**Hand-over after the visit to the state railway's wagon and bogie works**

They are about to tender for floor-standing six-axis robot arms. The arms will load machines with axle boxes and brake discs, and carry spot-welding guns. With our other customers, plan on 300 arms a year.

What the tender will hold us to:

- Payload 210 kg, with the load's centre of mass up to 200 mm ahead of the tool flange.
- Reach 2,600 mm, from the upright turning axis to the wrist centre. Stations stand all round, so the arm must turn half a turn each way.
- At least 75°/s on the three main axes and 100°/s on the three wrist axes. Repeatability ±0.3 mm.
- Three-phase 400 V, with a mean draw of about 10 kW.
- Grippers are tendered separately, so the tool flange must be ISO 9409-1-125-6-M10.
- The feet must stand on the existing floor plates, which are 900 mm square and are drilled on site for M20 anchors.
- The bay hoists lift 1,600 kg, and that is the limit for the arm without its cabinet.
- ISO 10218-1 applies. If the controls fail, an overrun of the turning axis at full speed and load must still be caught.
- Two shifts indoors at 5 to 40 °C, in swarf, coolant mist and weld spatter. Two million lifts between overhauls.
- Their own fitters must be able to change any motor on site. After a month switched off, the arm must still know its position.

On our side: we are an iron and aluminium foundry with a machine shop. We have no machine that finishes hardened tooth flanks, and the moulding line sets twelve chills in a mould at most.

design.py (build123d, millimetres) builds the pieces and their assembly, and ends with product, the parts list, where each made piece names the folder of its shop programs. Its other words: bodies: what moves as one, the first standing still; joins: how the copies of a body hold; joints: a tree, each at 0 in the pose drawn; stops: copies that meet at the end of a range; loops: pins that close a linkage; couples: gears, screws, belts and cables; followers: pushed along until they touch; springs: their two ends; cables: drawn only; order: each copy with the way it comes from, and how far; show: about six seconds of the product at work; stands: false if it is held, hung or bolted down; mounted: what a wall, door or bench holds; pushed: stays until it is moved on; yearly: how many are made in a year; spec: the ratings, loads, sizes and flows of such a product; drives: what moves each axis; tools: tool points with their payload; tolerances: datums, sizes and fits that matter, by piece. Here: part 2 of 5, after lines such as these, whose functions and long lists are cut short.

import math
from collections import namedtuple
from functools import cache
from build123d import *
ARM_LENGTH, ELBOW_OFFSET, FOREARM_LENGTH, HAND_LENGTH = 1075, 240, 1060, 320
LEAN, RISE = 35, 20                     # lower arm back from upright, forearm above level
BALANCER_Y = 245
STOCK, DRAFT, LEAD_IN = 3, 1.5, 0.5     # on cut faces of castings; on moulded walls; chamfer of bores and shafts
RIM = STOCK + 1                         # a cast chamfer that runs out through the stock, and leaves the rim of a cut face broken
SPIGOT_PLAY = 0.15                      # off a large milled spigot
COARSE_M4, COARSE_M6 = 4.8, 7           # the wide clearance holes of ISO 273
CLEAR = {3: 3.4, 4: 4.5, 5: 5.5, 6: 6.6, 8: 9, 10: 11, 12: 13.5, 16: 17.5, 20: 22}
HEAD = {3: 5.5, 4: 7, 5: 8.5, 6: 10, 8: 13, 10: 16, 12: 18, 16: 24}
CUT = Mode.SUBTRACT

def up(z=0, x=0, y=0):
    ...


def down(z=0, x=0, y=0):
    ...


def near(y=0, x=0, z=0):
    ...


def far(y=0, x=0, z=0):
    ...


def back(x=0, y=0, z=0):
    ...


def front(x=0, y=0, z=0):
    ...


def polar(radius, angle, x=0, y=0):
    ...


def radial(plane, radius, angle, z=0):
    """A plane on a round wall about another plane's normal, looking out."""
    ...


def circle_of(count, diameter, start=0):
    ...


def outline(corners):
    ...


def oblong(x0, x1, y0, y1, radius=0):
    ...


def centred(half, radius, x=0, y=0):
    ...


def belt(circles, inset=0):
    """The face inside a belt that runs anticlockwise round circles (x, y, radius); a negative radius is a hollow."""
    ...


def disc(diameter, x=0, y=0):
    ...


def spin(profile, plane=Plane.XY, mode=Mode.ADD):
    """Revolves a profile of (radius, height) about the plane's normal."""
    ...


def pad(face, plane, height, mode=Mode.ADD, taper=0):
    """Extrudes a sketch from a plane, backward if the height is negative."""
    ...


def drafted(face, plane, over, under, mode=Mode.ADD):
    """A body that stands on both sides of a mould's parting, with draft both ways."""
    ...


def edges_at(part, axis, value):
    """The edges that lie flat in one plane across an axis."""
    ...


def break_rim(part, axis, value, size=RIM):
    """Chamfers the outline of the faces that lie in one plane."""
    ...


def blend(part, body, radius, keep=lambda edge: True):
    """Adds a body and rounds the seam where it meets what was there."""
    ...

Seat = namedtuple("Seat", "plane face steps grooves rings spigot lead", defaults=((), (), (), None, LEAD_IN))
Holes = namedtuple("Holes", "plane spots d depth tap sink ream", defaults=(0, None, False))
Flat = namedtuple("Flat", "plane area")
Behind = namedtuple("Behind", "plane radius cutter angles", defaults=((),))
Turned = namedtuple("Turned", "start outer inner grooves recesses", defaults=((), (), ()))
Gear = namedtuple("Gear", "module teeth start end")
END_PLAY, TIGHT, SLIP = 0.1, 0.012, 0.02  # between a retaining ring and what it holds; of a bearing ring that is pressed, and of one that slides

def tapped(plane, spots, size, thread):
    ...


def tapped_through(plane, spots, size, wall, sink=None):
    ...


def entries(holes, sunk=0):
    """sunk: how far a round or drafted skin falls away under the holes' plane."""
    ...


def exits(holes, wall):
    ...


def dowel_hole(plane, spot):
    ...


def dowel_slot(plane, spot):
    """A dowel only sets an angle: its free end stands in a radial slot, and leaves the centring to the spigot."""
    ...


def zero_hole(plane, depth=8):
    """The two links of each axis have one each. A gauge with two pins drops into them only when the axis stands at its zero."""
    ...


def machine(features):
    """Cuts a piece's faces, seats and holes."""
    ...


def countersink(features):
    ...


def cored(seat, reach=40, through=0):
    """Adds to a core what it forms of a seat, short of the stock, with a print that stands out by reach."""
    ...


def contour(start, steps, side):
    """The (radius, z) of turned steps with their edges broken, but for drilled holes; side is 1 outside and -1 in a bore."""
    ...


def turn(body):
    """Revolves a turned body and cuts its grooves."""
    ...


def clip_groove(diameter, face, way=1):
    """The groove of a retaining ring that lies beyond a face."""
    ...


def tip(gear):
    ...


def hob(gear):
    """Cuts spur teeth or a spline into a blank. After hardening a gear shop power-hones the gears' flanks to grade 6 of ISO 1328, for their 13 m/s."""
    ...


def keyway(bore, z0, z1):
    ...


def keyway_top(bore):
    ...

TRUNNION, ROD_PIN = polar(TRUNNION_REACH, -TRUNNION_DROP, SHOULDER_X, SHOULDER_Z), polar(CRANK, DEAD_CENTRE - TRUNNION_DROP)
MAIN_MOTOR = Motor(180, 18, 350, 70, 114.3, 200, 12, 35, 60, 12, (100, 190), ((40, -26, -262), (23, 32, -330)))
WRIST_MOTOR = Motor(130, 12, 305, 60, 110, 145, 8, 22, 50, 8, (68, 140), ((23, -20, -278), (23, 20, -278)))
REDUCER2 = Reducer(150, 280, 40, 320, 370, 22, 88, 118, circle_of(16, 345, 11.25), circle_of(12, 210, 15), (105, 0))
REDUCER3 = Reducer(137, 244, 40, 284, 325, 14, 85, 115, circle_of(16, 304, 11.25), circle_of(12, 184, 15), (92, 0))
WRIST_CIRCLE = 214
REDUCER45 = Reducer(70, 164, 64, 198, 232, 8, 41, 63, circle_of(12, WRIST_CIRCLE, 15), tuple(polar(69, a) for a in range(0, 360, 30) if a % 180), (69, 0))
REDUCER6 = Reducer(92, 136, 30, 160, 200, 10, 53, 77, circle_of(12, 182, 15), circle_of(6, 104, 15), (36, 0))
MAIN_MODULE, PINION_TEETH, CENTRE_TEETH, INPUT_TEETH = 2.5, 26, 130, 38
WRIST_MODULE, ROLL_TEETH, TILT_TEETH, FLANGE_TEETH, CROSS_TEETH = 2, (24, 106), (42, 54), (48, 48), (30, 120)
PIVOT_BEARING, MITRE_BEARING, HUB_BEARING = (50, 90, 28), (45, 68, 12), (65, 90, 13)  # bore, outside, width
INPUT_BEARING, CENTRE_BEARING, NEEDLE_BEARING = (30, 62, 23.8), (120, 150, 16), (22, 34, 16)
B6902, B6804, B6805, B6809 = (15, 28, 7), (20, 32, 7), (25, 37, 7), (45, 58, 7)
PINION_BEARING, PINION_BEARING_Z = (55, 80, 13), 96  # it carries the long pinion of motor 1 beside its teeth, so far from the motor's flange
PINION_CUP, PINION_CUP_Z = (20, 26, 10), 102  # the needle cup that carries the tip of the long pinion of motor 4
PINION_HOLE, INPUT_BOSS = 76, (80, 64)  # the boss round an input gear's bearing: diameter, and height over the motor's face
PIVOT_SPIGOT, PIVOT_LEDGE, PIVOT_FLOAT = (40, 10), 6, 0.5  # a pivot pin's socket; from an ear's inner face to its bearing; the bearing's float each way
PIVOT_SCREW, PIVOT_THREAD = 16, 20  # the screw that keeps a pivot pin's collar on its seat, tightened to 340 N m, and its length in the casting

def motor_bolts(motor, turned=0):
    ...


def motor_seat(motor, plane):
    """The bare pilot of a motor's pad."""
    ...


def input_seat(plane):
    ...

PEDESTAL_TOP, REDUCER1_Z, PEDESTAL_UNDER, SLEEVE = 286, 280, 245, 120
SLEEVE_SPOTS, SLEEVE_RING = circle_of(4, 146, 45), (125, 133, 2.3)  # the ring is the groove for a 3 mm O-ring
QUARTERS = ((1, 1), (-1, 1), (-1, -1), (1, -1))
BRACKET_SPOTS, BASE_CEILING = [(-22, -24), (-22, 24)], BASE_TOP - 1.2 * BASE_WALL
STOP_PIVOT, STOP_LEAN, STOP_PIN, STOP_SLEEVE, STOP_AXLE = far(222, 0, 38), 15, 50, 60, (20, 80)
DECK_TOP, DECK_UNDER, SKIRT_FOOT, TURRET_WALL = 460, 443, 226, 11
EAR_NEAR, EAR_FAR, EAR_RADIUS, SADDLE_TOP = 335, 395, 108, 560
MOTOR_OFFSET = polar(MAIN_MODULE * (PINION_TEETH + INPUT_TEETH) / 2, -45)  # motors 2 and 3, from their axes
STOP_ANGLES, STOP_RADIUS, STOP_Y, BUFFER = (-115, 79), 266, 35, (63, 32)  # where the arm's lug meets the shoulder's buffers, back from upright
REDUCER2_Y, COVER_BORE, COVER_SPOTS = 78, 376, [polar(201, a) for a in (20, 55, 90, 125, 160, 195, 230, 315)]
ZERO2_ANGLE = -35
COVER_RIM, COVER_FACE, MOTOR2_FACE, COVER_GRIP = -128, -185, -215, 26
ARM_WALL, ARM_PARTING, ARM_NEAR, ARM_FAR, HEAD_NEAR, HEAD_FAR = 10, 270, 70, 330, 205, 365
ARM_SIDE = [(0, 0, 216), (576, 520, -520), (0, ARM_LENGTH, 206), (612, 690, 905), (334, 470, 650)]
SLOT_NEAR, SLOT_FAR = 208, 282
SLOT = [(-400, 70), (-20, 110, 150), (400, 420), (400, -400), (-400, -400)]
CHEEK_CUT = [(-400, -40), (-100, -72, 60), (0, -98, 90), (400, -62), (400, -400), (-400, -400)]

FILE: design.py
LUG_NEAR, LUG_RADII, LUG_ANGLES = 10, (226, 312), (-37, 17)
LUG_WALLS = 4  # the end walls of the hollow lug, in degrees
ROD_BALL, ROD_PIN_HEAD, ROD_PIN_Y = (40, 28), 50, 196  # the bore and width of the rod end's ball; the pin's thick part, and its tip
ROD_BOSS_Y, ROD_PIN_FACE = BALANCER_Y - ROD_BALL[1] / 2, far(ARM_FAR, *ROD_PIN)
ROD_POST = 60  # the rod pin's boss runs through to the near wall, from where it is fed
HEAD_LUG, HEAD_LUG_ANGLE, HEAD_LUG_NEAR, HEAD_BUFFER = (188, 258, 28), 160, 138, (222, 170)  # the stop of axis 3: radii and half width; its buffers' radius and y
ARM_HATCH, ARM_WINDOW, ARM_HATCH_SPOTS, AXIS_HOLE = far(ARM_FAR, -90, 305), 120, [(70 * i, 70 * j) for i, j in QUARTERS], 140
ZERO3_ANGLE = 30
REDUCER3_Y, HEAD_WALL, HEAD_BOSS, EAR_PIN_Y = 275, 35, 398, 328
HEAD_COVER_SPOTS, HEAD_MOUTH, HEAD_SCREW_BOSS = circle_of(6, 266), 264, 16
SHOULDER_DRAINS, HEAD_DRAINS = [polar(178, a) for a in (245, 295)], [polar(176, a, 0, ARM_LENGTH) for a in (40, 140)]
# Old grease leaves reducers 2 and 3 by a port between their carriers' screws, and through a drilled rib to a plug on the arm's rim
Duct = namedtuple("Duct", "z face y angle port rim")  # the axis, the carrier's face, the duct's level and direction, and the radii of its two ends
DUCT_BORE, DUCT_RIB = 8, 22
DUCTS = {REDUCER2: Duct(0, REDUCER2_Y, 106, 330, REDUCER2.dowel[0], 212), REDUCER3: Duct(ARM_LENGTH, REDUCER3_Y, 285, 60, REDUCER3.dowel[0], 206)}


def duct_mouth(duct):
    return radial(near(duct.y, 0, duct.z), duct.rim, duct.angle)


def head_buffer_plane(way):
    """A side of the lug on the arm's head, which leans by the draft."""
    lug, slope = Plane(near(0, 0, ARM_LENGTH).location * Rot(0, 0, HEAD_LUG_ANGLE)), math.tan(math.radians(DRAFT))
    spot = HEAD_BUFFER[0], way * (HEAD_LUG[2] - (ARM_PARTING - HEAD_BUFFER[1]) * slope), -HEAD_BUFFER[1]
    return Plane(lug.from_local_coords(spot), lug.x_dir, lug.y_dir * way + lug.z_dir * slope)


ARM_CUTS = {
    "shoulder seat": Seat(near(ARM_NEAR), 0, ((REDUCER2.carrier, REDUCER2_Y - ARM_NEAR),)),
    "elbow seat": Seat(near(REDUCER3_Y - 6, 0, ARM_LENGTH), 0, ((REDUCER3.carrier, 6),)),
    "cover face": Seat(far(HEAD_BOSS, 0, ARM_LENGTH), 286),
    "screw face": Seat(far(REDUCER3_Y + HEAD_WALL, 0, ARM_LENGTH), 214),
    "ear pin seat": Seat(far(ARM_FAR), 0, ((72, ARM_FAR - EAR_PIN_Y), (PIVOT_SPIGOT[0], ARM_FAR - EAR_PIN_Y + PIVOT_SPIGOT[1]))),
    "rod boss": Seat(ROD_PIN_FACE.offset(ROD_BOSS_Y - ARM_FAR), ROD_PIN_HEAD - 0.4),
    "near shoulder drain holes": Holes(near(ARM_NEAR), SHOULDER_DRAINS, 9, 24),
    "far shoulder drain holes": Holes(far(SLOT_NEAR), [(x, -z) for x, z in SHOULDER_DRAINS], 9, 14),
    "near head drain holes": Holes(near(HEAD_NEAR), HEAD_DRAINS, 9, 20),
    "far head drain holes": Holes(far(HEAD_FAR), [(x, -z) for x, z in HEAD_DRAINS], 9, 20),
    "shoulder threads": tapped(near(REDUCER2_Y), REDUCER2.carrier_bolts, 16, 28),
    "elbow screw holes": Holes(near(REDUCER3_Y, 0, ARM_LENGTH), REDUCER3.carrier_bolts, CLEAR[16], HEAD_WALL + 2),
    "cover threads": tapped(far(HEAD_BOSS, 0, ARM_LENGTH), HEAD_COVER_SPOTS, 6, 12),
    "ear pin thread": tapped(far(EAR_PIN_Y - PIVOT_SPIGOT[1]), [(0, 0)], PIVOT_SCREW, PIVOT_THREAD + 3),
    "rod pin hole": Seat(ROD_PIN_FACE, 0, ((ROD_PIN_HEAD, ARM_FAR - SLOT_FAR + 1),)),
    "rod pin socket": Holes(ROD_PIN_FACE, [(0, 0)], ROD_BALL[0], ARM_FAR - ROD_PIN_Y + 2, ream=True),
    "rod pin thread": tapped(ROD_PIN_FACE.offset(ROD_PIN_Y - 10 - ARM_FAR), [(0, 0)], 12, 26),
    **{f"{name} buffer thread": tapped(head_buffer_plane(way), [(0, 0)], 12, 16) for name, way in (("upper", -1), ("lower", 1))},
    "eye bolt thread": tapped(radial(near(240, 0, ARM_LENGTH), HEAD_LUG[1], HEAD_LUG_ANGLE), [(0, 0)], 16, 30),
    "hatch threads": tapped_through(ARM_HATCH, ARM_HATCH_SPOTS, 6, ARM_WALL),
    **{f"grease port {k}": Holes(near(duct.face, 0, duct.z), [polar(duct.port, duct.angle)], DUCT_BORE, duct.y - duct.face) for k, duct in enumerate(DUCTS.values(), 2)},
    **{f"grease duct {k}": Holes(duct_mouth(duct), [(0, 0)], 10, duct.rim - duct.port, 14) for k, duct in enumerate(DUCTS.values(), 2)},
    "shoulder dowel slot": dowel_slot(near(REDUCER2_Y), REDUCER2.dowel),
    "elbow dowel slot": dowel_slot(near(REDUCER3_Y, 0, ARM_LENGTH), REDUCER3.dowel),
    "zero hole of axis 2": zero_hole(radial(near(115), 212, ZERO2_ANGLE + LEAN), 12),
    "zero hole of axis 3": zero_hole(radial(near(240, 0, ARM_LENGTH), 205, ZERO3_ANGLE), 12),
}
ARM_MOUTHS = [entries(holes) for name, holes in ARM_CUTS.items() if "drain" in name]


def arm_body(inset):
    """The lower arm's bow, where its side view and its front view meet; inset by a wall, the room inside."""
    n, f = inset, -inset
    view = [(ARM_NEAR + 10 + n, -300), (ARM_NEAR + 10 + n, 270, 700), (HEAD_NEAR + n, 790, 700), (HEAD_NEAR + n, 1400),
            (HEAD_FAR + f, 1400), (HEAD_FAR + f, 820, 1200), (ARM_FAR + f, 450, 1200), (ARM_FAR + f, -300)]
    with BuildPart() as body:
        drafted(belt(ARM_SIDE, inset), near(ARM_PARTING), 230, 120)
        pad(outline(view), back(-400), 800, Mode.INTERSECT)
        rim = [e for e in body.edges() if abs((e @ 0).Y - (e @ 1).Y) < 55 or abs((e @ 0).Z - (e @ 1).Z) > 20]
        fillet([e for e in rim if abs((e @ 0.5).Y - ARM_PARTING) > 1 and abs((e @ 0).Y - (e @ 1).Y) + abs((e @ 0).Z - (e @ 1).Z) > 1e-3], 18 - inset)
    return body.part


@cache
def lower_arm_blank():
    """The arm before its slot is cored."""
    (r0, r1), (a0, a1) = LUG_RADII, LUG_ANGLES
    with BuildPart() as lug:
        corners = [(*polar(r0 + 2, 90 - a0), 14), (*polar(r1 - 8, 90 - a0), 22), (*polar(r1 + 22, 90 - (a0 + a1) / 2), 230), (*polar(r1 - 8, 90 - a1), 22),
                   (*polar(r0 + 2, 90 - a1), 14), (*polar(r0 + 22, 90 - (a0 + a1) / 2), 190)]
        pad(outline(corners), near(ARM_NEAR + 40), ARM_NEAR + 40 - LUG_NEAR, taper=DRAFT)
        fillet(edges_at(lug, "Y", LUG_NEAR), 8)
    with BuildPart() as part:
        add(arm_body(0))
        blend(part, lug.part, 8)
        spin([(0, ARM_NEAR), (188, ARM_NEAR, 4), (192, ARM_NEAR + 16), (0, ARM_NEAR + 16)], far())
        pad(disc(286, 0, -ARM_LENGTH), far(HEAD_FAR - 2), HEAD_BOSS - HEAD_FAR + 2 + STOCK, taper=DRAFT)
        pad(Rot(0, 0, HEAD_LUG_ANGLE) * oblong(*HEAD_LUG[:2], -HEAD_LUG[2], HEAD_LUG[2], 6), near(ARM_PARTING, 0, ARM_LENGTH), ARM_PARTING - HEAD_LUG_NEAR, taper=DRAFT)
    return part.part


@cache
def lower_arm_slot():
    with BuildPart() as pocket:
        pad(outline([(-206, 84, 12), (-180, -46, 12), (-100, -56, 60), (0, -73, 70), (180, 2, 50), (124, 196, 12), (-14, 98, 160)]), near(ARM_FAR - 15), ARM_FAR - 10 - SLOT_FAR)
        pad(belt([(0, -40, 56), (*ROD_PIN, 42), (0, 5, 48)]), near(ARM_FAR), ARM_FAR - SLOT_FAR + 10, CUT)
    with BuildPart() as slot:
        add(pocket.part)
        pad(outline(SLOT), near(SLOT_FAR), SLOT_FAR - SLOT_NEAR)
        pad(outline(CHEEK_CUT), near(ARM_FAR + 10), ARM_FAR + 10 - SLOT_FAR + 5)
        spin([(0, SLOT_NEAR), (34, SLOT_NEAR), (23, ROD_BOSS_Y + STOCK), (0, ROD_BOSS_Y + STOCK)], far(0, *ROD_PIN), CUT)
    return slot.part


@cache
def lower_arm_room():
    w, head = ARM_WALL, far(0, 0, ARM_LENGTH)
    with BuildPart() as room:
        add(arm_body(w))
        pad(outline([(x, z + w + 2, *r) for x, z, *r in SLOT]), near(HEAD_FAR), HEAD_FAR - SLOT_NEAR + w, CUT)
        spin([(76, ARM_NEAR), (140, ARM_NEAR), (132, 118, 6), (80, 118, 6)], far(), CUT)
        pad(disc(ROD_POST), far(ARM_NEAR, *ROD_PIN), SLOT_NEAR - ARM_NEAR, CUT)
        spin([(0, HEAD_NEAR), (162, HEAD_NEAR), (160, REDUCER3_Y + 14, 10), (118, REDUCER3_Y + 18, 6), (110, REDUCER3_Y + HEAD_WALL + STOCK), (0, REDUCER3_Y + HEAD_WALL + STOCK)], head, CUT)
        for duct in DUCTS.values():
            pad(disc(DUCT_RIB), duct_mouth(duct), duct.port - duct.rim, CUT)
        spin([(0, HEAD_NEAR - 40), (150, HEAD_NEAR - 40), (148, REDUCER3_Y - 6, 6), (66, REDUCER3_Y - 6), (66, REDUCER3_Y + HEAD_WALL + 10),
              (HEAD_MOUTH / 2, REDUCER3_Y + HEAD_WALL + 10), (HEAD_MOUTH / 2, HEAD_BOSS + 40), (0, HEAD_BOSS + 40)], head)
        for spot in HEAD_COVER_SPOTS:
            pad(disc(HEAD_SCREW_BOSS, *spot), head.offset(HEAD_FAR - w), HEAD_BOSS + STOCK - HEAD_FAR + w, CUT)
        pad(disc(152), far(ARM_NEAR - 40), 150)
        pad(disc(AXIS_HOLE), far(150), SLOT_NEAR + 10 - 150)
        pad(centred((ARM_WINDOW / 2,) * 2, 25), ARM_HATCH.offset(-30), 30)
        first, last = 90 - LUG_ANGLES[0] - LUG_WALLS, 90 - LUG_ANGLES[1] + LUG_WALLS
        pad(outline([(*polar(250, first), 8), (*polar(284, first), 8), (*polar(300, 100), 150), (*polar(284, last), 8), (*polar(250, last), 8), (*polar(262, 100), 150)]),
            near(130), 130 - LUG_NEAR - 16)
    return room.part


def make_lower_arm():
    with BuildPart() as part:
        add(lower_arm_blank())
        add(lower_arm_slot(), mode=CUT)
        add(lower_arm_room(), mode=CUT)
        machine(ARM_CUTS)
        countersink(ARM_MOUTHS)
    return part.part


# ---------------------------------------------------------------- balancer (origin on the trunnion's axis, x along the can)
CAN_FRONT, CAN_END, CAN_RADIUS, CAN_WALL, CAN_FLANGE = -100, 540, 175, 8, 197
CAN_BACK, BACK_RISE, BACK_START = 135, 100, 450  # the can's back rises toward the lid: its radius there, the height of its centre, and where it sets out
CAN_BORE, LID_SPOTS, LID_PLATE, LID_NOSE, LID_TAIL = 2 * (CAN_RADIUS - CAN_WALL) - 8, circle_of(10, 372), 18, -170, 30
CAN_PAD, ROD_SIZE, BUSH = 197, 45, (45, 50, 40)
CAN_PADS = {"near": near(-CAN_PAD), "far": far(CAN_PAD)}
SPRING_SEAT, SPRING_PILOT = CAN_FRONT - 6, (239, 8)  # lid and spring plate centre the spring on its inside
LID_SPIGOT, SPRING_POCKET = 6, 318  # the spring's seat lies in a pocket inside the lid's spigot
JACK_BOSS = 20  # a jack screw through the end of the can holds the rod while its pin is fitted or drawn, and an eye bolt there lifts the can
CAN_CUTS = {
    "lid seat": Seat(front(CAN_FRONT), 2 * CAN_FLANGE + 2, ((CAN_BORE, 21),)),
    **{f"{name} pad": Seat(plane, 124, (PIVOT_SPIGOT,)) for name, plane in CAN_PADS.items()},
    "lid threads": tapped_through(front(CAN_FRONT), LID_SPOTS, 10, 22, (16, 4.5, 118)),
    **{f"{name} pin thread": tapped_through(plane.offset(-PIVOT_SPIGOT[1]), [(0, 0)], PIVOT_SCREW, PIVOT_THREAD) for name, plane in CAN_PADS.items()},
    "jack thread": tapped_through(back(CAN_END), [(0, 0)], 16, JACK_BOSS),
}
LID_CUTS = {
    "spring seat": Seat(back(SPRING_SEAT), SPRING_POCKET, spigot=(*SPRING_PILOT, 208)),
    "joint face": Seat(back(CAN_FRONT), 2 * CAN_FLANGE + 4, spigot=(CAN_BORE - SPIGOT_PLAY, LID_SPIGOT, SPRING_POCKET - 10)),
    "vents": Holes(front(CAN_FRONT - LID_PLATE), circle_of(3, 170), 9, 16),
    "bush bore": Holes(front(LID_NOSE), [(0, 0)], BUSH[1], LID_TAIL - LID_NOSE + 2, ream=True),
    "screw holes": Holes(front(CAN_FRONT - LID_PLATE), LID_SPOTS, CLEAR[10], LID_PLATE + 2, sink=(18, 2)),
}


def can_shell(inset):
    """The can from its flange back; inset by a wall, the room inside."""
    start = CAN_FRONT + 12 + inset
    egg = lambda share: belt([(0, 0, CAN_RADIUS), (0, BACK_RISE * share, CAN_RADIUS - (CAN_RADIUS - CAN_BACK) * share)], inset)
    with BuildPart() as part:
        loft([back(start) * egg(1), back(BACK_START) * egg(0.02)], ruled=True)
        fillet(edges_at(part, "X", start), 11 - inset)
    return part.part


@cache
def balancer_can_outside():
    with BuildPart() as part:
        add(can_shell(0))
        spin([(0, CAN_FRONT - STOCK), (CAN_FLANGE, CAN_FRONT - STOCK), (CAN_FLANGE, CAN_FRONT + 21, 3), (0, CAN_FRONT + 21)], back())
        spin([(0, BACK_START - 10), (CAN_RADIUS - 0.5, BACK_START - 10), (CAN_RADIUS - 0.5, CAN_END - 30, 45), (70, CAN_END, 200), (0, CAN_END)], back())
        for plane in CAN_PADS.values():
            pad(disc(120), plane.offset(-40), 40 + STOCK, taper=DRAFT)
    return part.part


@cache
def balancer_can_room():
    inner = CAN_RADIUS - CAN_WALL - 0.5
    with BuildPart() as room:
        add(can_shell(CAN_WALL))
        pad(disc(CAN_BORE - 2 * STOCK), back(CAN_FRONT - 200), 230)
        spin([(0, BACK_START - 10), (inner, BACK_START - 10), (inner, CAN_END - 37, 38), (68, CAN_END - 10, 120),
              (40, CAN_END - 12, 10), (20, CAN_END - JACK_BOSS, 6), (0, CAN_END - JACK_BOSS)], back())
    return room.part


def make_balancer_can():
    with BuildPart() as part:
        add(balancer_can_outside())
        add(balancer_can_room(), mode=CUT)
        machine(CAN_CUTS)
    return part.part


@cache
def balancer_lid_outside():
    outer, spigot, pilot, top = CAN_FRONT - LID_PLATE, CAN_BORE / 2 + STOCK, SPRING_PILOT[0] / 2 + STOCK, SPRING_SEAT + SPRING_PILOT[1] + STOCK
    pocket, lip = SPRING_POCKET / 2 - STOCK, CAN_FRONT + LID_SPIGOT + STOCK
    with BuildPart() as part:
        spin([(0, LID_NOSE), (35, LID_NOSE, 4), (38, outer - 8, 10), (70, outer, 20), (CAN_FLANGE, outer, 2), (CAN_FLANGE - 0.5, CAN_FRONT + STOCK), (spigot, CAN_FRONT + STOCK, 2),
              (spigot - 0.3, lip), (pocket, lip), (pocket - 0.4, SPRING_SEAT + STOCK, 2), (pilot, SPRING_SEAT + STOCK, 2), (pilot - 0.3, top), (112, top),
              (110, CAN_FRONT - 6, 6), (38, CAN_FRONT - 6, 10), (34, LID_TAIL, 4), (0, LID_TAIL)], back())
    return part.part


@cache
def balancer_lid_room():
    with BuildPart() as room:
        spin([(0, LID_NOSE - 30), (21, LID_NOSE - 30), (22, LID_NOSE), (22, LID_TAIL), (21, LID_TAIL + 30), (0, LID_TAIL + 30)], back())
    return room.part


def make_balancer_lid():
    with BuildPart() as part:
        add(balancer_lid_outside())
        add(balancer_lid_room(), mode=CUT)
        machine(LID_CUTS)
    return part.part


# ---------------------------------------------------------------- elbow (origin on axis 3, -x along the forearm)
BARREL_RADIUS, BARREL_FRONT, BARREL_REAR, BARREL_FLANGE, ELBOW_WALL = 135, -205, 190, 163, 13
ELBOW_HUB, MOTOR3_FACE, ELBOW_FAR, REAR_FLANGE = 182, 40, 198, 21
BEAM = [(-203, ELBOW_OFFSET), (-203, 90, 200), (-178, -88, 22), (-42, -112, 8), (-42, ELBOW_OFFSET)]
# Two bays of the gear room reach into the corners where the hub meets the beam and the barrel, so that the walls stay even
HUB_BAYS, HUB_BAY_DEPTH = ([(-186, 57, 8), (-167, -77, 10), (-100, -87), (-100, 57)], [(40, 60), (127, 60), (127, 170, 8), (40, 170)]), 50
BEAM_BLEND = 24  # between the beam's back and the barrel
FOREARM_SPOTS, FOREARM_DOWEL, FOREARM_SPIGOT, CASE_SPIGOT = circle_of(12, 236, 15), (118, 0), 200, 250
CASE_ANGLES = 10, 55, 98, 143, 188, 233, 272
CASE_SPOTS = [polar(151, a) for a in CASE_ANGLES]
ELBOW_STOPS, HUB_SEAL = (-57, 157), (50, 72, 8)  # the turns of axis 3 at which a lug on the hub meets a buffer
ELBOW_BRACKET = up(ELBOW_OFFSET, 80).rotated((-42, 0, 0)).offset(BARREL_RADIUS + 2)
SEAT_BOSS = 21  # under each screw of the gear case
ELBOW_PORTS = [(x, ELBOW_OFFSET) for x in (-120, -80, 30, 125)]
HUB_PORTS = [back(ELBOW_HUB, 100), down(-ELBOW_HUB, 0, 100)]
ELBOW_CUTS = {
    "seat of reducer 3": Seat(far(ELBOW_FAR), 0, ((REDUCER3.flange + 7, ELBOW_FAR - REDUCER3_Y + REDUCER3.over), (REDUCER3.spigot, 74))),
    "pad of motor 3": Flat(near(MOTOR3_FACE, *MOTOR_OFFSET), (-94, 94, -94, 94)),
    "pilot of motor 3": motor_seat(MAIN_MOTOR, near(MOTOR3_FACE, *MOTOR_OFFSET)),
    "forearm seat": Seat(front(BARREL_FRONT, 0, ELBOW_OFFSET), 2 * BARREL_RADIUS + 2, ((FOREARM_SPIGOT, 38),)),
    "gear case seat": Seat(back(BARREL_REAR, 0, ELBOW_OFFSET), 2 * BARREL_FLANGE + 2, ((CASE_SPIGOT, 7), (HUB_BEARING[1] + SLIP, 20), (82, 22), (HUB_SEAL[1], 22 + HUB_SEAL[2]), (60, 37))),
    "screw seats": Behind(front(BARREL_REAR - REAR_FLANGE, 0, ELBOW_OFFSET), 141, 63, [-a for a in CASE_ANGLES]),
    "bearing seat": input_seat(far(MOTOR3_FACE + INPUT_BOSS[1])),
    "near equipment holes": tapped_through(near(-BARREL_RADIUS), ELBOW_PORTS, 10, ELBOW_WALL),
    "far equipment holes": tapped_through(far(BARREL_RADIUS), [(x, -z) for x, z in ELBOW_PORTS], 10, ELBOW_WALL),
    **{f"grease {name}": tapped_through(plane, [(0, 0)], 10, ELBOW_WALL) for name, plane in zip(("outlet", "inlet"), HUB_PORTS)},
    "gear case screw holes": Holes(back(BARREL_REAR, 0, ELBOW_OFFSET), CASE_SPOTS, CLEAR[8], REAR_FLANGE + STOCK + 1, sink=(16, 5, 118)),
    "threads for reducer 3": tapped(far(REDUCER3_Y - REDUCER3.over), REDUCER3.case_bolts, 12, 23),
    "threads for motor 3": tapped(near(MOTOR3_FACE, *MOTOR_OFFSET), motor_bolts(MAIN_MOTOR), 12, 25),
    "forearm threads": tapped(front(BARREL_FRONT, 0, ELBOW_OFFSET), FOREARM_SPOTS, 10, 26),
    "dowel hole": dowel_hole(front(BARREL_FRONT, 0, ELBOW_OFFSET), FOREARM_DOWEL),
    "zero hole": zero_hole(radial(near(180), ELBOW_HUB, ZERO3_ANGLE + RISE - LEAN)),
    "bracket threads": tapped(ELBOW_BRACKET, BRACKET_SPOTS, 6, 11),
}
ELBOW_MOUTHS = [entries(holes, 0.2) for name, holes in ELBOW_CUTS.items() if any(word in name for word in ("equipment", "grease", "zero"))]


@cache
def elbow_outside():
    rear = BARREL_REAR - REAR_FLANGE + 1  # the screws' seats stand proud on low bosses, so the cutter leaves no step
    reach = HEAD_LUG[2] - (ARM_PARTING - HEAD_BUFFER[1]) * math.tan(math.radians(DRAFT)) + BUFFER[1]
    with BuildPart() as beam:
        pad(outline(BEAM), near(130), 130 + BARREL_RADIUS - 2)
        fillet([e for e in edges_at(beam, "Y", 2 - BARREL_RADIUS) if (e @ 0.5).Z < ELBOW_OFFSET - 1], 7)
    with BuildPart() as part:
        spin([(0, BARREL_FRONT - STOCK), (BARREL_RADIUS, BARREL_FRONT - STOCK), (BARREL_RADIUS, rear, 5), (BARREL_FLANGE, rear, 2),
              (BARREL_FLANGE, BARREL_REAR + STOCK), (0, BARREL_REAR + STOCK)], back(0, 0, ELBOW_OFFSET))
        break_rim(part, "X", BARREL_FRONT - STOCK)
        break_rim(part, "X", BARREL_REAR + STOCK)
        for y, z in CASE_SPOTS:
            spin([(0, rear + 3), (SEAT_BOSS / 2, rear + 3), (SEAT_BOSS / 2, rear), (SEAT_BOSS / 2 - RIM, rear - RIM), (0, rear - RIM)], back(0, y, ELBOW_OFFSET + z))
        add(beam.part)
        blend_ring = [(BARREL_RADIUS - 8, BEAM[-1][0] - 4), (BARREL_RADIUS + BEAM_BLEND, BEAM[-1][0] - 4), (BARREL_RADIUS + BEAM_BLEND, BEAM[-1][0] - 0.5),
                      (BARREL_RADIUS - 0.5, BEAM[-1][0] - 0.5, BEAM_BLEND), (BARREL_RADIUS - 0.5, BEAM[-1][0] + BEAM_BLEND), (BARREL_RADIUS - 8, BEAM[-1][0] + BEAM_BLEND)]
        with BuildPart(mode=Mode.PRIVATE) as haunch:
            spin(blend_ring, back(0, 0, ELBOW_OFFSET))
            pad(oblong(9 - BARREL_RADIUS, 100, 0, ELBOW_OFFSET), back(BEAM[-1][0] - 10), 50, Mode.INTERSECT)
        add(haunch.part)
        spin([(0, MOTOR3_FACE + 8), (ELBOW_HUB, MOTOR3_FACE + 8, 10), (ELBOW_HUB, ELBOW_FAR, 4), (0, ELBOW_FAR)], far())
        pad(oblong(-60, 140, 60, ELBOW_OFFSET - 20, 20), near(125), 125 - MOTOR3_FACE - 14)
        pad(oblong(-91, 91, -91, 91, 24), near(MOTOR3_FACE + 40, *MOTOR_OFFSET), 40 + STOCK)
        break_rim(part, "Y", MOTOR3_FACE - STOCK)
        pad(oblong(-42, 8, -40, 40, 8), ELBOW_BRACKET, -12)
        for stop in ELBOW_STOPS:
            lug = [(r, math.copysign(reach + width, stop), radius) for r, width, radius in ((120, 0, 0), (248, 0, 3), (248, 10, 5), (175, 55, 40), (120, 62, 0))]
            pad(Rot(0, 0, HEAD_LUG_ANGLE + RISE - LEAN + stop) * outline(lug), near(ELBOW_FAR - 4), 60)
        brow = Plane((-192, 0, 12), (0, 1, 0), (-1, 0, -0.14))
        pad(oblong(-92, 92, -45, 45, 6), brow.offset(-6), 15)
        pad(oblong(-58, 62, -24, 20, 18), brow.offset(10), -8, CUT)
    return part.part


@cache
def elbow_room():
    w, axis = ELBOW_WALL, back(0, 0, ELBOW_OFFSET)
    with BuildPart() as gears:
        spin([(0, MOTOR3_FACE + 22), (ELBOW_HUB - w - 6, MOTOR3_FACE + 22), (ELBOW_HUB - w, MOTOR3_FACE + 28), (ELBOW_HUB - w, 118), (ELBOW_HUB - w - 6, 124), (0, 124)], far())
        for bay in HUB_BAYS:
            pad(outline(bay), near(MOTOR3_FACE + 22), -HUB_BAY_DEPTH)
        pad(disc(2 * BARREL_RADIUS), axis.offset(-250), 500, CUT)
        for x, z in motor_bolts(MAIN_MOTOR):
            pad(disc(30), near(MOTOR3_FACE + 40, MOTOR_OFFSET[0] + x, MOTOR_OFFSET[1] + z), 40, CUT)
        pad(disc(INPUT_BOSS[0]), far(MOTOR3_FACE), INPUT_BOSS[1], CUT)
        cored(ELBOW_CUTS["bearing seat"], 5, 22)
    with BuildPart() as beam:
        side = outline([(-190, 200), (-190, 88), (-167, -77, 10), (-42 - w, -96, 8), (-42 - w, 200)])
        pad(side, near(130 - w), 130 - MOTOR3_FACE)
        pad(disc(2 * ELBOW_HUB + 10), near(130), 130 - MOTOR3_FACE - 8 + w, CUT)
        pad(oblong(-200, -40, -100, 70), near(130), 130, CUT)
        pad(side, near(MOTOR3_FACE + 7), MOTOR3_FACE + 7 + BARREL_RADIUS - w - 4)
        pad(disc(2 * BARREL_RADIUS), axis.offset(BARREL_FRONT), 36, CUT)
    with BuildPart() as room:
        spin([(0, BARREL_FRONT + 36), (BARREL_RADIUS - w - 6, BARREL_FRONT + 36), (BARREL_RADIUS - w, BARREL_FRONT + 42), (BARREL_RADIUS - w, BARREL_REAR - 30),
              (BARREL_RADIUS - w - 6, BARREL_REAR - 24), (68, BARREL_REAR - 24), (58, BARREL_REAR - 36), (0, BARREL_REAR - 36)], axis)
        add(beam.part)
        cored(ELBOW_CUTS["forearm seat"], through=10)
        cored(ELBOW_CUTS["gear case seat"], through=10)
        cored(ELBOW_CUTS["seat of reducer 3"], through=0.5)
        add(gears.part)
        pad(disc(200), far(110), 30)
        pad(disc(PINION_HOLE), near(MOTOR3_FACE + 30, *MOTOR_OFFSET), 50)
    return room.part


def make_elbow_housing():
    with BuildPart() as part:
        add(elbow_outside())
        add(elbow_room(), mode=CUT)
        machine(ELBOW_CUTS)
        countersink(ELBOW_MOUTHS)
    return part.part


# ---------------------------------------------------------------- wrist gear case (on the forearm's axis, x as in the elbow)
CASE_REAR, CASE_WALL, CASE_RING = 310, 18, (262, 270, 2.3)
CASE_BACK = [(-146, -74, 25), (-20, -130, 42), (94, -130, 42), (50, 20, 100), (-8, 168, 25), (-124, 168, 25)]
CASE_NOSE = [(-28, -14, 124), (-4, -27, 126), (22, -20, 126), (24, 14, 126), (-14, 72, 92), (-56, 94, 66)]
MOTORS456 = [polar(WRIST_MODULE * sum(teeth) / 2, angle) for teeth, angle in ((ROLL_TEETH, 120), (TILT_TEETH, 195), (FLANGE_TEETH, 299))]
CASE_PORTS = [(40, 70), (85, 30)]
CUP_BOSS, CUP_TIGHT = 44, 0.03  # the needle cup's boss, and its fit in light metal (R6)

CASE_CUTS = {
    "joint face": Seat(front(BARREL_REAR), 2 * BARREL_FLANGE + 2, rings=(CASE_RING,), spigot=(CASE_SPIGOT - SPIGOT_PLAY, 6, 210)),
    "bearing seat": Seat(front(CASE_REAR - CASE_WALL), 0, ((B6805[1] + SLIP, B6805[2]), (32, 9))),
    "motor face": Flat(back(CASE_REAR), (-174, 155, -176, 196)),
    **{f"pilot of motor {k + 4}": Seat(back(CASE_REAR, *spot), 0, ((WRIST_MOTOR.pilot, CASE_WALL + 1),)) for k, spot in enumerate(MOTORS456)},
    "seat of the needle cup": Seat(back(CASE_REAR - PINION_CUP_Z, *MOTORS456[0]), 0, ((PINION_CUP[1] - CUP_TIGHT, PINION_CUP[2] + 1),), lead=0),
    "grease ports": tapped_through(back(CASE_REAR), CASE_PORTS, 10, CASE_WALL, (14, 5, 118)),
    "elbow threads": tapped(front(BARREL_REAR), [(y, -z) for y, z in CASE_SPOTS], 8, 20),
    "motor threads": tapped_through(back(CASE_REAR), [(y + a, z + b) for y, z in MOTORS456 for a, b in motor_bolts(WRIST_MOTOR)], 8, CASE_WALL),
}


@cache
def gear_case_outside():
    with BuildPart() as part:
        loft([back(BARREL_REAR + 15) * belt(CASE_NOSE), back(CASE_REAR - 16) * belt(CASE_BACK, 3)], ruled=True)
        pad(belt(CASE_NOSE), back(BARREL_REAR + 15), -10)
        pad(belt(CASE_BACK), back(CASE_REAR + STOCK), -16 - STOCK, taper=DRAFT)
        spin([(0, BARREL_REAR - 6 - STOCK), (CASE_SPIGOT / 2 + STOCK, BARREL_REAR - 6 - STOCK), (CASE_SPIGOT / 2 + STOCK, BARREL_REAR - STOCK), (BARREL_FLANGE - RIM, BARREL_REAR - STOCK),
              (BARREL_FLANGE, BARREL_REAR - STOCK + RIM), (BARREL_FLANGE, BARREL_REAR + 28, 5), (0, BARREL_REAR + 28)], back())
        break_rim(part, "X", CASE_REAR + STOCK)
    return part.part


@cache
def gear_case_room():
    with BuildPart() as room:
        loft([back(BARREL_REAR + 15) * belt(CASE_NOSE, 12), back(CASE_REAR - CASE_WALL) * belt(CASE_BACK, 16)], ruled=True)
        for y, z in CASE_SPOTS:
            pad(disc(24, y, z), back(BARREL_REAR), 28, CUT)
        pad(disc(CUP_BOSS), CASE_CUTS["seat of the needle cup"].plane, -10, CUT)
        pad(disc(226), back(BARREL_REAR - 50), 80)
        for spot in MOTORS456:
            pad(disc(WRIST_MOTOR.pilot - 2 * STOCK, *spot), back(CASE_REAR - CASE_WALL - 5), 60)
    return room.part


def make_gear_case():
    with BuildPart() as part:
        add(gear_case_outside())
        add(gear_case_room(), mode=CUT)
        machine(CASE_CUTS)
    return part.part


# ---------------------------------------------------------------- forearm (z along its axis, from the elbow's face)
FOREARM_FLANGE, COLLAR_END, REDUCER4_Z, FOREARM_WALL, FOREARM_SEAL = 25, 495, 445, 12, (50, 72, 8)
SUMP4, ZERO4_ANGLE = (96, 12), 15  # the room behind reducer 4, from which its grease leaves
OUTLET4 = radial(up(), 137, 180, REDUCER4_Z - 7)
FOREARM_CUTS = {
    "elbow face": Seat(down(), 2 * BARREL_RADIUS + 2, spigot=(FOREARM_SPIGOT - SPIGOT_PLAY, 10, 160)),
    "collar": Seat(up(COLLAR_END), 290, ((REDUCER45.flange + 12, COLLAR_END - REDUCER4_Z - 5), (REDUCER45.carrier, COLLAR_END - REDUCER4_Z), (SUMP4[0], COLLAR_END - REDUCER4_Z + SUMP4[1]),
                                         (FOREARM_SEAL[1], COLLAR_END - REDUCER4_Z + SUMP4[1] + FOREARM_SEAL[2]))),
    "screw seat": Behind(up(FOREARM_FLANGE), 107, 80),
    "screw holes": Holes(down(), FOREARM_SPOTS, CLEAR[10], FOREARM_FLANGE + STOCK + 1),
    "carrier threads": tapped_through(up(REDUCER4_Z), REDUCER45.carrier_bolts, 10, 30, (16, 4.5, 118)),
    "elbow dowel slot": dowel_slot(down(), FOREARM_DOWEL),
    "carrier dowel slot": dowel_slot(up(REDUCER4_Z), REDUCER45.dowel),
    "grease outlet": Holes(OUTLET4, [(0, 0)], 8, 90, 12),
    "zero hole": zero_hole(radial(up(), 143, -ZERO4_ANGLE, 478)),
}


@cache
def forearm_outside():
    spigot, seam = FOREARM_SPIGOT / 2 + STOCK, 2 * STOCK  # a cast chamfer marks the seam with the elbow
    foot, top = FOREARM_CUTS["screw seat"].radius, FOREARM_FLANGE + STOCK  # the screws' seat runs out into a slope, and leaves no square step
    with BuildPart() as part:
        spin([(0, -10 - STOCK), (spigot, -10 - STOCK), (spigot, -STOCK, 2), (BARREL_RADIUS - seam, -STOCK), (BARREL_RADIUS, seam - STOCK),
              (BARREL_RADIUS, top - RIM), (BARREL_RADIUS - RIM, top), (foot, top), (foot - 5, top + 5, 4), (89, 85, 150),
              (89, 265, 25), (137, 322, 25), (137, 452, 4), (143, 457, 4), (143, COLLAR_END + STOCK), (0, COLLAR_END + STOCK)])
        break_rim(part, "Z", COLLAR_END + STOCK)
    return part.part


@cache
def forearm_room():
    w = FOREARM_WALL
    with BuildPart() as room:
        spin([(0, -70), (86, -70), (86, FOREARM_FLANGE, 30), (89 - w, 85, 100), (89 - w, 269, 35), (137 - w, 326, 14), (137 - w, REDUCER4_Z - 16, 8), (92, REDUCER4_Z - 16, 6),
              (82, REDUCER4_Z - 30, 6), (34, REDUCER4_Z - 30), (30, REDUCER4_Z - 26), (30, REDUCER4_Z + 10), (0, REDUCER4_Z + 10)])
        cored(FOREARM_CUTS["collar"], 60)
    return room.part


def make_forearm():
    with BuildPart() as part:
        add(forearm_outside())
        add(forearm_room(), mode=CUT)
        machine(FOREARM_CUTS)
    return part.part


# ---------------------------------------------------------------- wrist (origin at the wrist centre, axes as in the elbow)
DRUM_RADIUS, DRUM_FAR, DRUM_NEAR, DRUM_BORE, NECK_CAP, NECK_FLANGE = 143, -58, -168, 252, 52, 323
CROSS_X, REDUCER5_Y = WRIST_MODULE * sum(CROSS_TEETH) / 2, -50
REDUCER4_X = FOREARM_LENGTH + BARREL_FRONT - REDUCER4_Z
NECK_SEAT = REDUCER4_X - REDUCER45.over
MITRE_SEAT, MITRE_SPAN = 38, 48  # from the apex to a mitre's first bearing, and over both
CROSS_MOUTH = 32  # from the apex to the mouth of the cross shaft's bore, whose retaining ring lies in front
SHIM = (55, 68, 0.5)  # one is picked to set each mitre's distance from the apex, and one to take up the play behind its bearings
LID5_SPOTS = circle_of(8, 269, 22.5)
NECK_RIB, NECK_FLUTE = ((175, -160), (NECK_FLANGE + 5, -76)), (70, 4)  # the ends of the rib's back; the diameter and depth of the flute along it
DRUM_BAND = (-128, 1.5)  # the drum steps up behind its cover: where, and how much
NECK_RADIUS, NECK_SPOTS = 119, [spot for k, spot in enumerate(circle_of(12, WRIST_CIRCLE)) if k != 6]
DRUM_PORTS = [polar(WRIST_CIRCLE / 2, a) for a in range(60, 301, 60)]  # they open into the drum through the spare threads of reducer 5
DRUM_FLOOR, INLET4 = near(REDUCER5_Y - REDUCER45.under), radial(back(), 89, 0, 300)


def mitre_seat(plane, depth):
    """The bore for a mitre's bearings, whose apex lies depth under the plane: shoulder in front, retaining ring behind."""
    behind = depth - MITRE_SEAT - MITRE_SPAN - SHIM[2]
    return Seat(plane, 0, ((MITRE_BEARING[1] - TIGHT, depth - MITRE_SEAT + SHIM[2]), (65, depth - MITRE_SEAT + 8)), (clip_groove(MITRE_BEARING[1], behind, -1),))


WRIST_CUTS = {
    "seat of reducer 5": Seat(near(DRUM_NEAR), 2 * DRUM_RADIUS + 2, ((DRUM_BORE, DRUM_FLOOR.origin.Y - DRUM_NEAR), (REDUCER45.spigot, DRUM_FAR - DRUM_NEAR + 1))),
    "cap seat": Seat(far(NECK_CAP, CROSS_X), 88, ((80, 10),)),
    "cross bore": Seat(far(-CROSS_MOUTH, CROSS_X), 0, ((MITRE_BEARING[1] - TIGHT, MITRE_SEAT + MITRE_SPAN + SHIM[2] - CROSS_MOUTH), (65, MITRE_SEAT + MITRE_SPAN + 8 - CROSS_MOUTH)),
                       (clip_groove(MITRE_BEARING[1], MITRE_SEAT - SHIM[2] - CROSS_MOUTH, -1),), lead=0),
    "seat of reducer 4": Seat(back(NECK_SEAT), 2 * NECK_RADIUS + 2, ((REDUCER45.spigot, REDUCER45.length - REDUCER45.over + 1),)),
    "screw seat": Behind(front(NECK_FLANGE), 99, 63),
    "input bore": mitre_seat(back(CROSS_X + 94), 94),
    "neck screw holes": Holes(back(NECK_SEAT), NECK_SPOTS, CLEAR[8], NECK_SEAT - NECK_FLANGE + STOCK + 1),
    "cover threads": tapped(near(DRUM_NEAR), LID5_SPOTS, 5, 11),
    "threads for reducer 5": tapped(DRUM_FLOOR, REDUCER45.case_bolts, 8, 21),
    "grease ports": tapped_through(DRUM_FLOOR, DRUM_PORTS, 8, DRUM_FAR - DRUM_FLOOR.origin.Y, (15, 5, 118)),
    "grease inlet": tapped_through(INLET4, [(0, 0)], 8, 10),
    "zero hole of axis 4": zero_hole(radial(back(), NECK_RADIUS, ZERO4_ANGLE, NECK_FLANGE + 12)),
    "zero hole of axis 5": zero_hole(up(DRUM_RADIUS + 1.5, 0, DRUM_FAR - 14)),
}


@cache
def wrist_housing_outside():
    neck, seat, fore, aft = 89, WRIST_CUTS["screw seat"].radius, NECK_FLANGE - STOCK, NECK_SEAT + STOCK
    with BuildPart() as rib:
        pad(outline([(NECK_FLANGE + 5, 0), (110, -70), (110, -160), (*NECK_RIB[0], 30), NECK_RIB[1]]), up(-40), 80)
        fillet(rib.edges().filter_by(Plane.XY), 14)
        foot, ridge = Vector(*NECK_RIB[1]), Vector(*NECK_RIB[0]) - Vector(*NECK_RIB[1])
        pad(disc(NECK_FLUTE[0], 0, NECK_FLUTE[1] - NECK_FLUTE[0] / 2), Plane(foot, (0, 0, 1), ridge), ridge.length, CUT)
    with BuildPart() as part:
        spin([(0, DRUM_NEAR - STOCK), (DRUM_RADIUS - 1, DRUM_NEAR - STOCK), (DRUM_RADIUS - 0.5, DRUM_BAND[0] - 2), (DRUM_RADIUS + DRUM_BAND[1], DRUM_BAND[0]),
              (DRUM_RADIUS + 2, DRUM_FAR, 5), (0, DRUM_FAR)], far())
        spin([(0, CROSS_X), (46, CROSS_X), (58, 210, 80), (neck, 278, 30), (neck, fore - seat + neck, 6), (seat, fore), (NECK_RADIUS - RIM, fore), (NECK_RADIUS, fore + RIM),
              (NECK_RADIUS, aft - RIM), (NECK_RADIUS - RIM, aft), (0, aft)], back())
        spin([(0, -171), (44, -171, 12), (49, -60), (49, NECK_CAP, 2), (0, NECK_CAP)], far(0, CROSS_X))
        add(rib.part)
    return part.part


@cache
def wrist_housing_room():
    with BuildPart() as neck:
        spin([(0, 222), (52, 222), (79, 281, 20), (79, NECK_SEAT), (0, NECK_SEAT)], back())
        pad(outline([(300, -20), (205, -20), (205, -52), (192, -52, 6), (192, -134, 6), (300, -76)]), up(-29), 58)
        pad(disc(96), near(0, CROSS_X), 160, CUT)
        pad(disc(88), back(CROSS_X), 94, CUT)
    with BuildPart() as room:
        add(neck.part)
        for name in ("seat of reducer 5", "input bore"):
            cored(WRIST_CUTS[name], through=12)
        cored(WRIST_CUTS["seat of reducer 4"])
        spin([(0, -163), (35, -163, 4), (35, -MITRE_SEAT - MITRE_SPAN - 7), (29.5, -MITRE_SEAT - MITRE_SPAN - 7), (29.5, -MITRE_SEAT - MITRE_SPAN + STOCK),
              (31, -MITRE_SEAT - MITRE_SPAN + STOCK), (31, -CROSS_MOUTH - 0.5), (37, 4 - CROSS_MOUTH), (37, NECK_CAP + 30), (0, NECK_CAP + 30)], far(0, CROSS_X))
        pad(disc(72), back(CROSS_X), MITRE_SEAT - 7)
    return room.part


def make_wrist_housing():
    with BuildPart() as part:
        add(wrist_housing_outside())
        add(wrist_housing_room(), mode=CUT)
        machine(WRIST_CUTS)
    return part.part


BODY_FRONT, BODY_NEAR, BODY_FAR, BODY_HUB, BODY_WAIST, WING_FAR = -195, -55, 104, 92, 66, 96
BODY_PORTS = circle_of(2, 128, 90)
BODY_BUFFER, BODY_BUFFERS = (40, 6), [up(BODY_WAIST, -92, 20), down(-BODY_WAIST, -92, 20)]  # they meet the boss of the cross shaft
BODY_CUTS = {
    "carrier seat": Seat(near(BODY_NEAR), 2 * BODY_HUB + 2, ((REDUCER45.carrier, REDUCER5_Y - BODY_NEAR),)),
    "far bore": mitre_seat(far(BODY_FAR), BODY_FAR),
    "seat of reducer 6": Seat(front(BODY_FRONT), 290, ((REDUCER6.spigot, 20),)),
    "front bore": mitre_seat(front(-94), 94),
    "fixture holes": Holes(near(66), [(x, z) for x in (-75, -130) for z in (-92, 92)], 6.6, 32),
    "grease ports": tapped_through(far(WING_FAR), BODY_PORTS, 10, 14),
    "carrier threads": tapped(near(REDUCER5_Y), REDUCER45.carrier_bolts, 10, 20),
    "threads for reducer 6": tapped(front(BODY_FRONT), REDUCER6.case_bolts, 8, 17),
    **{f"{name} buffer thread": tapped_through(plane, [(0, 0)], 8, 10) for name, plane in zip(("upper", "lower"), BODY_BUFFERS)},
    "dowel slot": dowel_slot(near(REDUCER5_Y), REDUCER45.dowel),
    "zero hole of axis 5": zero_hole(up(BODY_HUB, 0, BODY_NEAR + 14)),
    "zero hole of axis 6": zero_hole(up(116, BODY_FRONT + 12)),
}
BODY_MOUTHS = [entries(BODY_CUTS["fixture holes"]), exits(BODY_CUTS["fixture holes"], WING_FAR - BODY_WAIST)]


@cache
def tilting_body_outside():
    with BuildPart() as wing:
        pad(belt([(0, 0, BODY_HUB + 8), (-50, 80, 30), (BODY_FRONT + 22, 98, 12), (BODY_FRONT + 22, -98, 12), (-50, -80, 30)]), near(WING_FAR), 30)
        fillet(edges_at(wing, "Y", WING_FAR), 8)
    with BuildPart() as block:
        pad(oblong(-118, 112, -116, 116, 62), back(BODY_FRONT - STOCK), 90)
        break_rim(block, "X", BODY_FRONT - STOCK)
        pad(outline([(BODY_FRONT - 10, 130), (-170, 130), (-166, 100), (-115, 60), (-115, -60), (-166, -100), (-170, -130), (BODY_FRONT - 10, -130)]), near(130), 260, Mode.INTERSECT)
        pad(disc(2 * DRUM_RADIUS + 16), near(BODY_NEAR + 3), 100, CUT)
    with BuildPart() as part:
        spin([(0, BODY_NEAR - STOCK), (BODY_HUB, BODY_NEAR - STOCK), (BODY_HUB, 80), (47, 80), (47, BODY_FAR, 4), (0, BODY_FAR)], far())
        break_rim(part, "Y", BODY_NEAR - STOCK)
        pad(oblong(BODY_NEAR + 5, 90, -BODY_WAIST, BODY_WAIST, 20), back(-170), 170)
        add(wing.part)
        add(block.part)
    return part.part


@cache
def tilting_body_room():
    with BuildPart() as room:
        spin([(0, BODY_NEAR - 30), (24, BODY_NEAR - 30), (24, -36), (40, -36, 6), (46, -20, 6), (BODY_HUB - 10, -20, 6), (BODY_HUB - 10, 82, 6), (45, 82, 6), (45, 31), (0, 31)], far())
        pad(oblong(BODY_NEAR + 16, 80, 10 - BODY_WAIST, BODY_WAIST - 10, 12), back(-170), 114)
        pad(disc(90), front(-31), 63, CUT)
        pad(oblong(-92, -31, -50, 50), up(-6), 12, CUT)
        cored(BODY_CUTS["seat of reducer 6"])
        pad(disc(72), front(-165), 20)
        cored(BODY_CUTS["far bore"], through=10)
        cored(BODY_CUTS["front bore"], 20, 10)
    return room.part


def make_tilting_body():
    with BuildPart() as part:
        add(tilting_body_outside())
        add(tilting_body_room(), mode=CUT)
        machine(BODY_CUTS)
        countersink(BODY_MOUTHS)
    return part.part


# ---------------------------------------------------------------- gears and shafts of axes 1 to 3
MOTOR_KEY = {MAIN_MOTOR: 34, WRIST_MOTOR: 27}  # the key's middle, from the flange


def pinion_blank(motor, gear):
    """A motor's pinion: its blind bore sits on the end of the shaft, with chip room for the keyway's broach."""
    hub, start, seat = (54, 10, motor.reach + 12) if motor is MAIN_MOTOR else (38, 8, motor.reach + 6)
    outer = ((hub, gear.start), (tip(gear), gear.end)) + ((hub, seat),) * (gear.end < seat)
    inner = ((motor.shaft, motor.reach), (CLEAR[motor.end_screw], seat)) + ((HEAD[motor.end_screw] + 4, gear.end),) * (gear.end > seat)
    return Turned(start, outer, inner, recesses=((math.ceil(2 * keyway_top(motor.shaft) + 1), motor.reach - 5, motor.reach),))


def pinion(motor, gear, blank=None):
    blank = blank or pinion_blank(motor, gear)
    with BuildPart() as part:
        turn(blank)
        keyway(motor.shaft, blank.start, motor.reach - 2)
        hob(gear)
    return part.part


TURRET_PINION, ARM_PINION = Gear(MAIN_MODULE, PINION_TEETH, 124, 155), Gear(MAIN_MODULE, PINION_TEETH, 66, 96)


def turret_pinion_blank():
    """With the journal and the shoulder of its own bearing."""
    blank, (bore, _, width) = pinion_blank(MAIN_MOTOR, TURRET_PINION), PINION_BEARING
    return blank._replace(outer=((bore - 2, PINION_BEARING_Z), (bore + TIGHT, PINION_BEARING_Z + width), (bore + 3.5, TURRET_PINION.start), blank.outer[-1]))


def make_turret_pinion():
    return pinion(MAIN_MOTOR, TURRET_PINION, turret_pinion_blank())


def make_arm_pinion():
    return pinion(MAIN_MOTOR, ARM_PINION)


CENTRE_GEAR, CENTRE_BORE, CENTRE_Z, CENTRE_SPIGOT = Gear(MAIN_MODULE, CENTRE_TEETH, 0, 24.6), CENTRE_BEARING[1] - TIGHT, 122, 8  # it lies on the input flange of reducer 1
CENTRE_SPOTS, CENTRE_WINDOW, CENTRE_WINDOWS = circle_of(6, 172), 50, circle_of(6, 230, 30)


def make_centre_gear():
    with BuildPart() as part:
        turn(Turned(0, ((tip(CENTRE_GEAR), CENTRE_GEAR.end),), ((CENTRE_BORE, CENTRE_GEAR.end),)))
        for spots, size in ((CENTRE_SPOTS, CLEAR[8]), (CENTRE_WINDOWS, CENTRE_WINDOW)):
            with Locations(*spots):
                Hole(size / 2)
        hob(CENTRE_GEAR)
    return part.part


INPUT_GEAR, INPUT_SHAFT, INPUT_END, INPUT_KEY = Gear(MAIN_MODULE, INPUT_TEETH, 0, 28), 32, 30, 14
INPUT_BLANK = Turned(-2, ((50, INPUT_GEAR.start), (tip(INPUT_GEAR), INPUT_GEAR.end), (50, INPUT_END)), ((INPUT_SHAFT, INPUT_END),))
INPUT_Z = {REDUCER2: REDUCER2_Y - MOTOR2_FACE - ARM_PINION.end + 1, REDUCER3: REDUCER3_Y - MOTOR3_FACE - ARM_PINION.end + 1}
INPUT_JOURNAL = INPUT_END + 0.3  # the shoulder on which the input shaft's bearing sits, from the gear's face


def make_input_gear():
    with BuildPart() as part:
        turn(INPUT_BLANK)
        keyway(INPUT_SHAFT, INPUT_BLANK.start, INPUT_END)
        hob(INPUT_GEAR)
    return part.part


SLEEVE_FLANGE, SLEEVE_TOP, SLEEVE_BORE = 8, DECK_TOP - 2 - PEDESTAL_UNDER, 110
SLEEVE_BLANK = Turned(-SLEEVE_FLANGE, ((160, 0), (SLEEVE - SLIP, SLEEVE_TOP)), ((SLEEVE_BORE, SLEEVE_TOP),))
SLEEVE_CUTS = {"screw holes": Holes(down(-SLEEVE_FLANGE), SLEEVE_SPOTS, COARSE_M6, SLEEVE_FLANGE + 1)}
SLEEVE_CONE = [((SLEEVE - SLIP) / 2, SLEEVE_TOP - 5), (SLEEVE / 2 - 1.5, SLEEVE_TOP)]  # it opens the lip of the seal
SLEEVE_PROFILES = contour(SLEEVE_BLANK.start, SLEEVE_BLANK.outer, 1)[:-2] + SLEEVE_CONE, contour(SLEEVE_BLANK.start, SLEEVE_BLANK.inner, -1)
LINER_BLANK = Turned(-SLEEVE_FLANGE - 4, ((SLEEVE_BORE + 0.08, SLEEVE_TOP), (SLEEVE_BORE + 4, SLEEVE_TOP + 5)), ((100, SLEEVE_TOP + 5),))
LINER_PROFILES = contour(LINER_BLANK.start, LINER_BLANK.outer, 1), [(53, LINER_BLANK.start), (50, LINER_BLANK.start + 8), (50, SLEEVE_TOP - 3), (53, SLEEVE_TOP + 5)]


def make_cable_sleeve():
    with BuildPart() as part:
        spin(SLEEVE_PROFILES[0] + SLEEVE_PROFILES[1][::-1])
        machine(SLEEVE_CUTS)
    return part.part


def make_sleeve_liner():
    with BuildPart() as part:
        spin(LINER_PROFILES[0] + LINER_PROFILES[1][::-1])
    return part.part


# The stop pin yields at 15 kN m. It is left tough (30 HRC) and tapers above its sleeve, so that it bends over a long stretch and does not snap
STOP_PIN_END, STOP_PIN_TIP, STOP_SLEEVE_SPAN = 270, 32, (70, 110)
STOP_PIN_BLANK = Turned(-24, ((STOP_PIN, STOP_PIN_END),))
STOP_PIN_PROFILE = contour(STOP_PIN_BLANK.start, STOP_PIN_BLANK.outer, 1)[:2] + [(STOP_PIN / 2, STOP_SLEEVE_SPAN[1]), (STOP_PIN_TIP / 2, STOP_PIN_END - 2), (STOP_PIN_TIP / 2 - 2, STOP_PIN_END)]
STOP_PIN_CUTS = {"axle hole": Holes(near(-STOP_PIN / 2), [(0, 0)], STOP_AXLE[0] + 0.1, STOP_PIN + 1, ream=True)}


def make_stop_pin():
    with BuildPart() as part:
        spin([(0, STOP_PIN_BLANK.start), *STOP_PIN_PROFILE, (0, STOP_PIN_END)])
        machine(STOP_PIN_CUTS)
    return part.part


# ---------------------------------------------------------------- pivots and the inside of the balancer
# Three like pins carry the lower arm in the turret's ear and the balancer in its fork; z is from the face that a pin is screwed to.
JOURNAL, PIVOT_COLLAR, PIVOT_GRIP = PIVOT_BEARING[0] + TIGHT, EAR_NEAR + PIVOT_LEDGE - EAR_PIN_Y, 30
PIVOT_END = PIVOT_COLLAR + PIVOT_BEARING[2]
